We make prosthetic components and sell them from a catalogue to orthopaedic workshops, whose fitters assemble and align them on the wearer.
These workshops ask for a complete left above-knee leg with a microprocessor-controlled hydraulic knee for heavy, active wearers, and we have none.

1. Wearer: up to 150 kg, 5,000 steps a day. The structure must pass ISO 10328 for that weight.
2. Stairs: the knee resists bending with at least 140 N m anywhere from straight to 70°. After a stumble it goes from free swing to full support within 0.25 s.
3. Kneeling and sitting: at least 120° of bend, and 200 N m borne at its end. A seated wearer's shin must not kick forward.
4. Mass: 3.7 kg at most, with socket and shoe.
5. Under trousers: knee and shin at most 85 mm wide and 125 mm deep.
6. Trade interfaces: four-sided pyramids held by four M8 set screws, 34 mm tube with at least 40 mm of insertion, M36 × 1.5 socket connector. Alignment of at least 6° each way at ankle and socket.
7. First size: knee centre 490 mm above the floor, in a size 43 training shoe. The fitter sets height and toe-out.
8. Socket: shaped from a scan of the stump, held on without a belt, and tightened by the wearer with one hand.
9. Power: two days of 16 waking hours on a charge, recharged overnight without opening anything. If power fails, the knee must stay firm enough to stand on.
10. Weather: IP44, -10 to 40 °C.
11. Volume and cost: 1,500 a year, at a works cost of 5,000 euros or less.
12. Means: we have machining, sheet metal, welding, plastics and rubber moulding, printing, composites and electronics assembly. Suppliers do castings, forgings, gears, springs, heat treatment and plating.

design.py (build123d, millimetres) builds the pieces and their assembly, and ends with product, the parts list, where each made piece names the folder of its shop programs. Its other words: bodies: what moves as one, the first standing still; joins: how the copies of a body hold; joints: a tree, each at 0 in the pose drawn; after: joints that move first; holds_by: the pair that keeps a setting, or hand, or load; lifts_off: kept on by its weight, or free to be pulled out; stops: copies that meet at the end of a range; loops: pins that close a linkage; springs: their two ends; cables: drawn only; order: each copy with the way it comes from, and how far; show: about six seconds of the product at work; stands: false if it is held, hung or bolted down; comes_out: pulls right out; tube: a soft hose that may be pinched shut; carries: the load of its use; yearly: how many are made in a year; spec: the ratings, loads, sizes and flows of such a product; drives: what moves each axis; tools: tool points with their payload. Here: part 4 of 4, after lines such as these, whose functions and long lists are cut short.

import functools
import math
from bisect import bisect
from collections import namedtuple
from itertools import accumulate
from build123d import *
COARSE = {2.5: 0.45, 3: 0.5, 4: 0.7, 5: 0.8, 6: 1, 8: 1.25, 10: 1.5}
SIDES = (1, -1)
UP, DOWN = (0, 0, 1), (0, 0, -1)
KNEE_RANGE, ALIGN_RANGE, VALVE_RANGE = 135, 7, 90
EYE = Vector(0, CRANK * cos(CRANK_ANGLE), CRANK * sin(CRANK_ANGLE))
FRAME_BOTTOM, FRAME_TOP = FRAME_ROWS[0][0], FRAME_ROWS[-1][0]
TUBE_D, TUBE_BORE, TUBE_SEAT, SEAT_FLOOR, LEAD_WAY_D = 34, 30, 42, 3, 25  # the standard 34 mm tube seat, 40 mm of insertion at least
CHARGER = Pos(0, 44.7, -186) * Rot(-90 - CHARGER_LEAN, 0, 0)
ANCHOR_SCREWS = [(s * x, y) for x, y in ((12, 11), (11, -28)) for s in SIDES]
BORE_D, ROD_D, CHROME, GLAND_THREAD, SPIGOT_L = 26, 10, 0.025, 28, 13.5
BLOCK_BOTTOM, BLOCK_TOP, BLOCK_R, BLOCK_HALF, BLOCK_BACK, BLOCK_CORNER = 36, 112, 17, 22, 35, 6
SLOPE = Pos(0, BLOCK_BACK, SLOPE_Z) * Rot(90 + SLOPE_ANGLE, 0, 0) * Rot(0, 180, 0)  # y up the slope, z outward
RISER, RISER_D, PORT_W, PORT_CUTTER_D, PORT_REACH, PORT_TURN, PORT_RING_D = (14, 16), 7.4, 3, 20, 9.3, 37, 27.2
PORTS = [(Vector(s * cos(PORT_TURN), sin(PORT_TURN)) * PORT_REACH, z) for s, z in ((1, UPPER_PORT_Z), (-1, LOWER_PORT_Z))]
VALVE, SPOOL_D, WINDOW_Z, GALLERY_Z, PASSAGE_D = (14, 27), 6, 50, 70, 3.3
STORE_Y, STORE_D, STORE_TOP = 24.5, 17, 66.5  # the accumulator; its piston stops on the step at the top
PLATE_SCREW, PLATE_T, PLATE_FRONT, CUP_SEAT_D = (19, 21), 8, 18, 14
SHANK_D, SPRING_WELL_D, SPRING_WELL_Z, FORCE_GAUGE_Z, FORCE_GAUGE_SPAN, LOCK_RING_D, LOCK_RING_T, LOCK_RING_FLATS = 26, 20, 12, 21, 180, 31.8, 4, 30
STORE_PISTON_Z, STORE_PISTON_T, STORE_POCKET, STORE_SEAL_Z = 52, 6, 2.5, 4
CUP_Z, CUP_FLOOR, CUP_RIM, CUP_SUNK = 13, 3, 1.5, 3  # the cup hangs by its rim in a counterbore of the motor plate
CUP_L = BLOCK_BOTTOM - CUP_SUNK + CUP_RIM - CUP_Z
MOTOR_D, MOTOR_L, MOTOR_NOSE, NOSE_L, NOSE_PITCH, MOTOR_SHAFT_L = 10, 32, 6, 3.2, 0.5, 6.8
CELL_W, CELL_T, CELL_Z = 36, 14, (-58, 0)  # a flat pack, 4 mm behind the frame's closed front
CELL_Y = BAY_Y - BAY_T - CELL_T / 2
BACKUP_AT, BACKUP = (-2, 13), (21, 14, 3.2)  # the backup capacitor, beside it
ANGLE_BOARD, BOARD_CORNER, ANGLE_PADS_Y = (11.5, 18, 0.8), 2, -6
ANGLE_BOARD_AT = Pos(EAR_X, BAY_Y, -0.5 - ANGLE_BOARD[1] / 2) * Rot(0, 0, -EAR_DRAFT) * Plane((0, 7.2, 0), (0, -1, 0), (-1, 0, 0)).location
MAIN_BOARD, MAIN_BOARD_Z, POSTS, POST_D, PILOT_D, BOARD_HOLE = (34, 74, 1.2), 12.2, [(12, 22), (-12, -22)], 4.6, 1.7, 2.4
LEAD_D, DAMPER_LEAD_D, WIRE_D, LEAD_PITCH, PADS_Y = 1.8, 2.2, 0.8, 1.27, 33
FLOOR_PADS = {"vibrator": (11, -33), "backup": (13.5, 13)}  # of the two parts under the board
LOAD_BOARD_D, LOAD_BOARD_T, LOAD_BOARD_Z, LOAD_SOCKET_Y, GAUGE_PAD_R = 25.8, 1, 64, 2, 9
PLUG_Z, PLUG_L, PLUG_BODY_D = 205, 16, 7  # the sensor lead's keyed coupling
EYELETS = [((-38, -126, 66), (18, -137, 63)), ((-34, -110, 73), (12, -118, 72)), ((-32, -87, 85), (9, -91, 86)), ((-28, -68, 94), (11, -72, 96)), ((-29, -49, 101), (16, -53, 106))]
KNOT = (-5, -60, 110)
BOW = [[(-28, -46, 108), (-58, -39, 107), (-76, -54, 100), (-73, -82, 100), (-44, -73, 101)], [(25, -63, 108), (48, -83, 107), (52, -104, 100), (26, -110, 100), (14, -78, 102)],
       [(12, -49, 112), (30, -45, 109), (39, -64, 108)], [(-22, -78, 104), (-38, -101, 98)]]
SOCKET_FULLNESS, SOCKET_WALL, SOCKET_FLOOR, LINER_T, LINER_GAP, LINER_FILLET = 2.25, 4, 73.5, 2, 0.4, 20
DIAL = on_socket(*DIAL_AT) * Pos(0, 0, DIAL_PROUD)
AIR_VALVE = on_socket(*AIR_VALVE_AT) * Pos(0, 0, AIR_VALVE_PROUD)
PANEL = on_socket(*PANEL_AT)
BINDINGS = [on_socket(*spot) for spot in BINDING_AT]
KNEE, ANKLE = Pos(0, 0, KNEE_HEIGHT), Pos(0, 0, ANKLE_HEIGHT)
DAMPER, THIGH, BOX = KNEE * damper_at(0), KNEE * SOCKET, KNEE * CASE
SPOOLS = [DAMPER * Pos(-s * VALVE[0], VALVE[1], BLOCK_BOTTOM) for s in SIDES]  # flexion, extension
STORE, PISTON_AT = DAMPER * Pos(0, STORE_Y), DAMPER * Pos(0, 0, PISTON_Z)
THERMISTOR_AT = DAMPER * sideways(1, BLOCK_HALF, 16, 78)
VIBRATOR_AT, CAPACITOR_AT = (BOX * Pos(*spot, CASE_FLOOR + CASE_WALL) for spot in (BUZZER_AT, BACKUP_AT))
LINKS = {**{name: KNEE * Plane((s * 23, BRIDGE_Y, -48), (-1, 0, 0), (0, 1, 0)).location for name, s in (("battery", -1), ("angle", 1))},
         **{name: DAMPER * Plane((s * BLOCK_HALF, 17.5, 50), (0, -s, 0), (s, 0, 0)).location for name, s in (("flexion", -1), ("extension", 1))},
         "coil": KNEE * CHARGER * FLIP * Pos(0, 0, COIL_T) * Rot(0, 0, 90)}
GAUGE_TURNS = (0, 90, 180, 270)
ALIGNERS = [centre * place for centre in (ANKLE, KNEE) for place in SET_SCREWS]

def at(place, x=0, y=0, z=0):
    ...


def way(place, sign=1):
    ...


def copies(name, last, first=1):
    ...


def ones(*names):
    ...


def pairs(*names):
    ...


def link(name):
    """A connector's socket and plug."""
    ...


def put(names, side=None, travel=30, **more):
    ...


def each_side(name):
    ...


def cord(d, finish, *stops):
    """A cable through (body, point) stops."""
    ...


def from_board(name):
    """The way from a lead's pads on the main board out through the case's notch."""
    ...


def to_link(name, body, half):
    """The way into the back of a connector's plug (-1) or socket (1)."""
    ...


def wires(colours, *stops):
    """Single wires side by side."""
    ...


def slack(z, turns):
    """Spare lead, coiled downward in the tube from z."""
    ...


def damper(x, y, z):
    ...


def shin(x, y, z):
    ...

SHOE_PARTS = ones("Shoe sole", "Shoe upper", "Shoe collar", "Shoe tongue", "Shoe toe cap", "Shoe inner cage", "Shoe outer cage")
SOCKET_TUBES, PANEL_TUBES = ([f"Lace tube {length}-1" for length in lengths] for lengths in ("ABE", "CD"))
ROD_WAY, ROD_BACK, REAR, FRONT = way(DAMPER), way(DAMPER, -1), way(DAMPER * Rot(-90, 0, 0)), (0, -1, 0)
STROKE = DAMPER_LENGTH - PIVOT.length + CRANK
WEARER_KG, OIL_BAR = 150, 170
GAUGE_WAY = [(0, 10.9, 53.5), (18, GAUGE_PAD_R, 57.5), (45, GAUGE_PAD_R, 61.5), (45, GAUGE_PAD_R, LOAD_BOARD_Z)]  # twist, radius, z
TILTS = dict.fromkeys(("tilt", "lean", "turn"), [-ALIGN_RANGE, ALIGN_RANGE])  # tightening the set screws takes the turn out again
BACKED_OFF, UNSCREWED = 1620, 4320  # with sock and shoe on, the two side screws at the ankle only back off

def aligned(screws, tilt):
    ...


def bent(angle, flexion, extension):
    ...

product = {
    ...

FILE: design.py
    # A receiver tilts on its dome and lifts off only with its four set screws backed off; in use they are locked at 15 N m
    # Toe-out is set with the two clamp screws slack; in use they are locked at 7 N m. The knee's "load" is the oil behind the shut flexion valve
    "joints": [
        {"name": "foot alignment", "type": "ball", "on": "foot", "moves": "tube", "at": at(ANKLE), "axis": UP, "range": TILTS,
         "after": {f"set screw {k}": BACKED_OFF for k in range(1, 5)}, "holds_by": ["Alignment screw-1", "Pyramid-1"], "lifts_off": True},
        {"name": "toe-out", "type": "hinge", "on": "tube", "moves": "shin", "at": at(KNEE, z=FRAME_BOTTOM + TUBE_SEAT / 2), "axis": UP, "holds_by": ["Frame-1", "Tube-1"]},
        {"name": "knee", "type": "hinge", "on": "shin", "moves": "head", "at": at(KNEE), "axis": [-1, 0, 0], "range": [0, KNEE_RANGE], "holds_by": "load"},
        {"name": "socket alignment", "type": "ball", "on": "head", "moves": "socket", "at": at(KNEE), "axis": UP, "range": TILTS,
         "after": {f"set screw {k}": BACKED_OFF for k in range(5, 9)}, "holds_by": ["Alignment screw-5", "Pyramid-2"], "lifts_off": True},
        {"name": "damper pivot", "type": "hinge", "on": "shin", "moves": "cylinder", "at": at(DAMPER), "axis": [1, 0, 0]},
        {"name": "damper stroke", "type": "slide", "on": "cylinder", "moves": "rod", "at": at(PISTON_AT), "axis": ROD_WAY, "range": [-round(STROKE + 0.1, 1), 0]},
        {"name": "accumulator", "type": "slide", "on": "cylinder", "moves": "accumulator", "at": at(STORE, z=STORE_PISTON_Z), "axis": ROD_WAY,
         "range": [CUP_Z + CUP_L - STORE_PISTON_Z, STORE_TOP - STORE_PISTON_Z - STORE_PISTON_T], "holds_by": "load"},
        *[{"name": f"{n} valve", "type": "hinge", "on": "cylinder", "moves": f"{n} spool", "at": at(p, z=10), "axis": axis, "range": [0, VALVE_RANGE]}
          for n, p, axis in zip(("flexion", "extension"), SPOOLS, (ROD_BACK, ROD_WAY))],
        {"name": "lace dial", "type": "hinge", "on": "socket", "moves": "dial", "at": at(THIGH * DIAL), "axis": way(THIGH * DIAL), "holds_by": ["Dial knob-1", "Dial mount-1"]},
        *[{"name": f"set screw {k}", "type": "screw", "on": "tube" if k < 5 else "socket", "moves": f"set screw {k}", "at": at(p), "axis": way(p), "pitch": COARSE[8],
           **({"range": [0, BACKED_OFF]} if k in (1, 3) else {"range": [0, UNSCREWED], "comes_out": True})} for k, p in enumerate(ALIGNERS, 1)],
    ],
    "loops": [{"between": ["rod", "head"], "at": at(KNEE * Pos(EYE)), "axis": [1, 0, 0]}],
    "stops": [{"joint": "knee", "at": 0, "between": ["Extension bumper-1", "Piston-1"]}, {"joint": "knee", "at": KNEE_RANGE, "between": ["Flexion stop-1", "Knee head-1"]},
              *[{"joint": f"{n} valve", "at": VALVE_RANGE, "between": [f"Valve spool-{k}", f"Stop pin-{k}"]} for k, n in ((1, "flexion"), (2, "extension"))]],
    "springs": [{"copy": "Accumulator spring-1", "from": ["cylinder", at(STORE, z=CUP_Z + CUP_FLOOR)], "to": ["accumulator", at(STORE, z=STORE_PISTON_Z + STORE_POCKET)]},
                {"copy": "Extension spring-1", "from": ["cylinder", at(DAMPER, z=SPRING_WELL_Z)], "to": ["rod", at(PISTON_AT)]}],
    # The stump swings the knee; the controller moves only the two valves, which brake it with up to 9 kN at 170 bar: 220 N m at 45 degrees, 190 at 60, 159 at 70, 78 at 90.
    # The crank passes dead centre at 106 degrees, so the spring doesn't kick a seated knee out; beyond it the controller swaps the two valves' parts.
    # A spool needs 0.024 N m in stance (45 bar) and 0.076 N m at 170 bar; its motor stalls at 1.9 mN m x 81 x 0.7.
    # The flexion valve is set for a stumble unloaded, while the shin swings forward, and always from the open side, which takes up the gearbox's play
    "drives": [{"joint": f"{n} valve", "by": [f"Valve motor-{k}", f"Motor shaft-{k}"], "rated": 0.05, "peak": 0.1, "speed": 505} for k, n in ((1, "flexion"), (2, "extension"))],
    "tools": [{"on": "Outer socket-1", "at": at(THIGH, z=SOCKET_FLOOR), "payload_kg": WEARER_KG}],
    # VBAT, 3.6 V, 1.6 A peak: the protected battery, "battery" lead, fuse F1. It feeds the motor bridges U2 and U7 (good for 1.8 A each), the vibrator's switch Q1 and the regulator U3.
    # If the battery drops out, the backup capacitor feeds VBAT through D1 with 0.5 J or more: the controller parks the valves (0.15 J each) and beeps.
    # +3V0, 70 mA: U3. It feeds the controller U1, gyroscope and accelerometer U4, radio U6, beeper, both encoders, the force gauge, the angle board and the load board.
    # RECT, 5 V, 0.5 A: the coil, "coil" lead, socket J6 (1 A, 50 V), Qi receiver and charger U5. It throttles and stops the transmitter, watches the cell's thermistor, and fills the cell in 8 hours.
    # Valve motors (0.7 A stalled) and encoders: U2, U7 and U1's timers, 6 of the 10 cores of the "flexion" and "extension" leads, which hang slack beside the damper.
    # Force gauge, for the knee moment: amplifier U8, 4 cores of the "flexion" lead. Thermistor: U1's converter, 2 cores of the "extension" lead.
    # Load board: I2C, "tube" lead of 4 cores; each gauge has 3 cores to it. Angle board: an I2C bus and a current-limited feed of its own, "angle" lead of 4 cores.
    # The leads are bedded in silicone in the case's notches, which seals and relieves them; each ends in a plug outside the case
    # There is no stop button: on a flat battery the valves are parked at stance resistance.
    "cables": [
        *wires("red black yellow", *from_board("battery"), shin(-6.5, -29, -64), shin(-13, -23.5, -63), shin(-20, -20.5, -62), *to_link("battery", "shin", -1)),
        *wires("red black yellow", shin(-12, CELL_Y, CELL_Z[1]), shin(-14, -34.5, 4), shin(-21, -29, 5), shin(-25.5, -23.5, 1), shin(-26, -21, -12), shin(-25.8, -20, -29), *to_link("battery", "shin", 1)),
        cord(LEAD_D, "grey plastic", *from_board("angle"), shin(6.5, -29, -64), shin(13, -23.5, -63), shin(20, -20.5, -62), *to_link("angle", "shin", -1)),
        cord(LEAD_D, "grey plastic", ("shin", at(KNEE * ANGLE_BOARD_AT, 0, ANGLE_PADS_Y, 1.8)), shin(25.6, -20, -29), *to_link("angle", "shin", 1)),
        *[cable for name, s in (("flexion", -1), ("extension", 1)) for cable in (
            cord(DAMPER_LEAD_D, "black plastic", *from_board(name), shin(s * 16, -30, -65), shin(s * 22, -25.5, -67), shin(s * 25, -19, -80), shin(s * 26, -11, -100), shin(s * 26, 3, -103),
                 damper(s * 25, 2, 68), damper(s * 24.5, 12, 67.5), *to_link(name, "cylinder", -1)),
            cord(LEAD_D, "black plastic", damper(s * VALVE[0], VALVE[1], BLOCK_BOTTOM - PLATE_T - MOTOR_L), damper(s * 15, 22, -10), damper(s * 18, 17.5, -3), damper(s * 21, 16.5, 14),
                 damper(s * 24, 17, 27), *to_link(name, "cylinder", 1)))],
        cord(LEAD_D, "grey plastic", damper(-11, 0, FORCE_GAUGE_Z), damper(-16, 6, 22), damper(-22.5, 12.5, 29), damper(-24.5, 14.5, 40.5)),
        *wires("white white", ("cylinder", at(THERMISTOR_AT, 2, 4.2, 1.5)), damper(23.5, 24.5, 71), damper(23.5, 25, 55), damper(23.5, 25, 39), damper(24, 22.5, 36.5), damper(24.5, 20.5, 40.5)),
        *wires("red blue", ("shin", at(VIBRATOR_AT, 1, -4.6, 1.4)), ("shin", at(BOX, *FLOOR_PADS["vibrator"], MAIN_BOARD_Z))),

        *wires("red black", ("shin", at(CAPACITOR_AT, BACKUP[0] / 2 - 0.5, 0, 1.4)), ("shin", at(BOX, *FLOOR_PADS["backup"], MAIN_BOARD_Z))),
        *wires("orange brown", *from_board("coil"), shin(5, -14, -172), shin(8, -10, -195), shin(8, 5, -207), shin(-6, 16, -205), shin(0, 24, -199), shin(12, 28, -191), shin(13, 37, -185), *to_link("coil", "shin", -1)),
        *wires("orange brown", ("shin", at(LINKS["coil"], 8, 9, 0)), ("shin", at(LINKS["coil"], 4, 12.5, 2)), *to_link("coil", "shin", 1)[1:]),
        cord(LEAD_D, "blue plastic", *from_board("tube"), shin(-3, -15, -175), shin(-1, -3, -198), shin(0, 0, -208), shin(0, 0, -214), shin(0, 0, -221), shin(3, -7, -228),
             *slack(PLUG_Z + PLUG_L + 38, 2.5), *[("tube", [x, y, PLUG_Z + PLUG_L + z]) for x, y, z in ((-3, -6, 9), (0, 0, 2), (0, 0, -1))]),
        cord(LEAD_D, "blue plastic", *[("tube", [x, y, PLUG_Z - PLUG_L - z]) for x, y, z in ((0, 0, -1), (0, 0, 2), (3, -6, 8))], *slack(PLUG_Z - PLUG_L - 12, 3.5),
             ("tube", at(ANKLE, -3, -5, LOAD_BOARD_Z + 15)), *[("tube", at(ANKLE, 0, LOAD_SOCKET_Y, LOAD_BOARD_Z + z)) for z in (6, LOAD_BOARD_T)]),
        *[cord(0.5, f"{colour} plastic", *[("tube", at(ANKLE * Rot(0, 0, turn + twist), r, k * LEAD_PITCH, z)) for twist, r, z in GAUGE_WAY])
          for turn in GAUGE_TURNS for k, colour in ((1, "red"), (0, "green"), (-1, "black"))],
        *[cord(3.5, "#1c1c1e fabric", *[("foot", p) for p in (a, ((a[0] + b[0]) / 2, (a[1] + b[1]) / 2 - 2, (a[2] + b[2]) / 2 + lift), b)])  # shoelace
          for a, b, lift in [(*EYELETS[0], 7), *[(low[k], high[1 - k], 6 + 2 * k) for low, high in zip(EYELETS[1:], EYELETS[2:]) for k in (0, 1)]]],
        cord(3.5, "#1c1c1e fabric", *[("foot", p) for p in (EYELETS[-1][0], KNOT, *BOW[1], KNOT, *BOW[3])]),
        cord(3.5, "#1c1c1e fabric", *[("foot", p) for p in (EYELETS[-1][1], KNOT, *BOW[0], KNOT, *BOW[2])]),
    ],
    # Service: with the protector and the head off, its plug drawn and its saddle loosened, the pack draws out upward. With its two pins drawn the damper lifts out,
    # and is unplugged on the way; that bares the case. The coil is plugged in outside its window. The foot shell pulls off, heel first
    "order": [
        {"group": "piston", "steps": [
            put("Piston-1"), put("Relief ball-1", ROD_WAY), put("Relief spring-1", ROD_WAY), put("Relief screw-1", ROD_WAY), put("Piston seal-1", ROD_WAY),
            put("Glide ring-1", in_place="opened"),  # stretched over a cone, then sized in a sleeve
            put("Guide ring-1", ROD_BACK), put("Piston rod-1", ROD_WAY)]},
        {"group": "guide", "steps": [put("Rod guide-1"), put("Guide bush-1", ROD_BACK), put("Rod seal-1", ROD_BACK), put("Rod wiper-1", ROD_WAY), put("Gland seal-1", ROD_BACK), put("Extension bumper-1", ROD_BACK)]},
        {"group": "end cap", "steps": [put("End cap-1"), put("Pivot bush-1", (1, 0, 0)), put("Lock ring-1", ROD_BACK, 50), put("Force gauge-1", way(DAMPER * Rot(90, 0, 0))), put("Gland seal-2", ROD_WAY)]},
        {"group": "eye", "steps": [put("Rod eye-1"), put("Eye bush-1", (1, 0, 0))]},
        {"group": "accumulator", "steps": [put("Accumulator piston-1"), put("Accumulator seal-1", ROD_WAY)]},
        *[{"group": f"spool {k}", "steps": [put(f"Valve spool-{k}"), put(f"Spool seal-{k}", ROD_WAY)]} for k in (1, 2)],
        {"group": "motors", "steps": [put("Motor plate-1"), put("Spring cup-1", ROD_WAY), put(pairs("Stop pin"), REAR), *[put([f"Valve motor-{k}", f"Motor shaft-{k}"], ROD_BACK) for k in (1, 2)]]},
        {"group": "damper", "steps": [
            put("Cylinder-1"), put(pairs("Riser plug"), ROD_BACK), *each_side("Passage plug"), put(copies("Passage plug", 4, 3), REAR),
            *each_side("Check ball"), *each_side("Check spring"), *each_side("Check guide"), *each_side("Check plug"),
            put("@piston", ROD_WAY, 60), put("@guide", ROD_WAY, 80), put("@eye", ROD_WAY), put("Extension spring-1", ROD_BACK, 60), put("@end cap", ROD_BACK, 50),
            put("@accumulator", ROD_BACK, 90), put("Accumulator spring-1", ROD_BACK, 90), put("@spool 1", ROD_BACK, 80), put("@spool 2", ROD_BACK, 80), put("@motors", ROD_BACK, 70), put(pairs("Plate screw"), ROD_BACK, 70),
            put("Filler plug-1", way(DAMPER * SLOPE)),  # filled with 34 ml of oil under vacuum, while suction at the cup's vent holds the accumulator's piston on a gauge pin
            put("Ribbed cover-1", way(DAMPER * SLOPE)), put("Cover screw-1", way(DAMPER * SLOPE)), put("Thermistor-1", (1, 0, 0)), put(link("flexion"), (-1, 0, 0)), put(link("extension"), (1, 0, 0))]},
        {"group": "head", "steps": [
            put("Knee head-1"), *each_side("Needle bearing"), put("Angle magnet-1", (1, 0, 0)), put("Pyramid-2", UP), put(copies("Knee pyramid screw", 4), DOWN, 50), put("Head hood-1", (0, -0.5, -0.866), 50)]},
        {"group": "electronics", "steps": [
            put("Electronics case-1"), put(pairs("Case insert"), way(BOX, -1)), *[put(name, way(BOX)) for name in (*ones("Vibration motor", "Backup capacitor", "Main board", "Case gasket", "Case lid", "Sound vent"), pairs("Lid screw"))]]},
        {"group": "battery wall", "steps": [
            put("Battery wall-1"), put("Angle board-1", (-1, 0, 0), 70), put("Battery-1", FRONT), put("Battery saddle-1", FRONT), put(pairs("Battery screw"), (0, 1, 0))]},
        {"group": "charger", "steps": [put("Charging cover-1"), put("Charging coil-1", way(CHARGER, -1)), put(link("coil"), way(CHARGER, -1))]},
        {"group": "knee", "steps": [
            put("Frame-1"), *each_side("Pivot insert"), *[put(f"Axle insert-{k}", path=[[-12 * s, 0, 0], [0, 0, 50]]) for k, s in enumerate(SIDES, 1)],
            put("Lead grommet-1", DOWN, 60), put("@electronics", path=[[0, 24, 0], [0, 0, 200]]), put(pairs("Case screw"), way(BOX, -1)), put("@battery wall", UP, 90),
            *[put(names, (0, 1, 0), 50) for names in ("Flexion stop-1", pairs("Stop screw"), link("battery"), link("angle"))], put("@charger", way(CHARGER)), put("Shin cover-1", FRONT, 90),
            put("@damper", UP, 220), put("Pivot pin-1", (1, 0, 0), 80), *each_side("Pivot screw"),
            put("@head", path=[[0, -1, 0], [0, 0, 60]]), put(pairs("Thrust washer"), UP, 60), put("Knee axle-1", (1, 0, 0), 80), *each_side("Axle screw"), put("Damper pin-1", (1, 0, 0), 70), *each_side("End screw"),
            put("Knee protector-1", FRONT, 90), *each_side("Axle cap"), *each_side("Pivot cap")]},
        {"group": "tube", "steps": [
            put("Load sensor-1"), put(copies("Strain gauge", 4), UP, 70), put("Load board-1", UP), put("Tube seal-1", UP, 70), put("Tube-1", UP, 70), put(ones("Sensor plug", "Sensor socket"), UP, 100)]},
        {"group": "panel", "steps": [put("Panel-1"), put(PANEL_TUBES, in_place="threaded"), put("Panel pad-1", way(THIGH * PANEL, -1))]},
        {"group": "socket", "steps": [
            put("Outer socket-1"), put(SOCKET_TUBES, in_place="threaded"),
            put("Socket anchor-1", DOWN), put("Socket plate-1", UP, 320), put(copies("Anchor screw", len(ANCHOR_SCREWS)), UP, 320), put("Socket receiver-1", DOWN), put("Clamp screw-3", FRONT, 40),
            put("Inner socket-1", way(THIGH), 320), *[put(f"Binding {half}-{k}", way(THIGH * place, s), 15) for k, place in enumerate(BINDINGS, 1) for half, s in (("post", -1), ("screw", 1))],
            put(ones("Air valve seat", "Air valve sleeve", "Air valve", "Air valve button"), way(THIGH * AIR_VALVE)), put("@panel", way(THIGH * PANEL), 50),
            put("Lace-1", in_place="threaded"), put(ones("Dial mount", "Dial knob"), way(THIGH * DIAL))]},
        {"group": "shell", "steps": [put("Shell tread-1"), put("Foot shell-1", UP)]},
        put("Foot adapter-1"), put("Pyramid-1", UP), put(copies("Foot pyramid screw", 4), DOWN), put("Main spring-1", DOWN), put(pairs("Adapter bolt"), DOWN, 50),
        put("Heel wedge-1", DOWN), put("Base spring-1", DOWN), put(pairs("Toe bolt"), DOWN),
        put("@shell", DOWN, in_place="opened"),  # stretched over the toe, then levered over the heel until its lip catches
        put("@tube", UP, 60), *[put(f"Alignment screw-{k + 1}", way(ALIGNERS[k]), 15) for k in range(4)],
        put("@knee", UP, 60), put(pairs("Clamp screw"), (1, 0, 0), 50),
        put("@socket", UP), *[put(f"Alignment screw-{k + 1}", way(ALIGNERS[k]), 15) for k in range(4, 8)],
        put("Sock-1", in_place="opened"), put(SHOE_PARTS, in_place="tied"),  # both are pulled on
    ],
    "show": [
        *[{"move": aligned(screws, tilt), "seconds": 0.3} for screws, tilt in ((BACKED_OFF, 0), (BACKED_OFF, 5), (BACKED_OFF, 0), (0, 0))], {"move": {"lace dial": 360}, "seconds": 0.4},
        {"move": bent(4, 70, 20), "seconds": 0.4}, {"move": bent(17, 70, 50), "seconds": 0.6}, {"move": bent(0, 0, 50), "seconds": 0.6},
        {"move": bent(65, 40, 0), "seconds": 0.7}, {"move": bent(0, 90, 50), "seconds": 0.7},
        {"move": bent(90, 62, 0), "seconds": 1.2}, {"move": bent(KNEE_RANGE, 0, 0), "seconds": 0.8}, {"move": bent(0, 90, 45), "seconds": 1.4}, {"move": bent(0, 90, 90), "seconds": 0.3},
    ],
    "stands": False,  # the wearer's stump holds it
    "carries": [{"on": ["Outer socket-1"], "newtons": round(9.81 * WEARER_KG)}],
    "spec": {
        "grams": 3700,
        "volts": 3.6, "ip": 44,
        "loads": [{"in": "Cylinder-1", "bar": OIL_BAR}],
        "flows": [{"of": "oil", "bar": OIL_BAR, "in": at(DAMPER, *(centre.normalized() * (BORE_D / 2 + 2) + (0, 0, z + PORT_W / 2))), "out": at(STORE, z=GALLERY_Z), "bore": 2.5, **valve}
                  for (centre, z), valve in zip(PORTS, ({"open": {"extension valve": 0}}, {"open": {"flexion valve": 0}, "shut": {"flexion valve": VALVE_RANGE}}))],  # extension keeps its bleed
    },
}
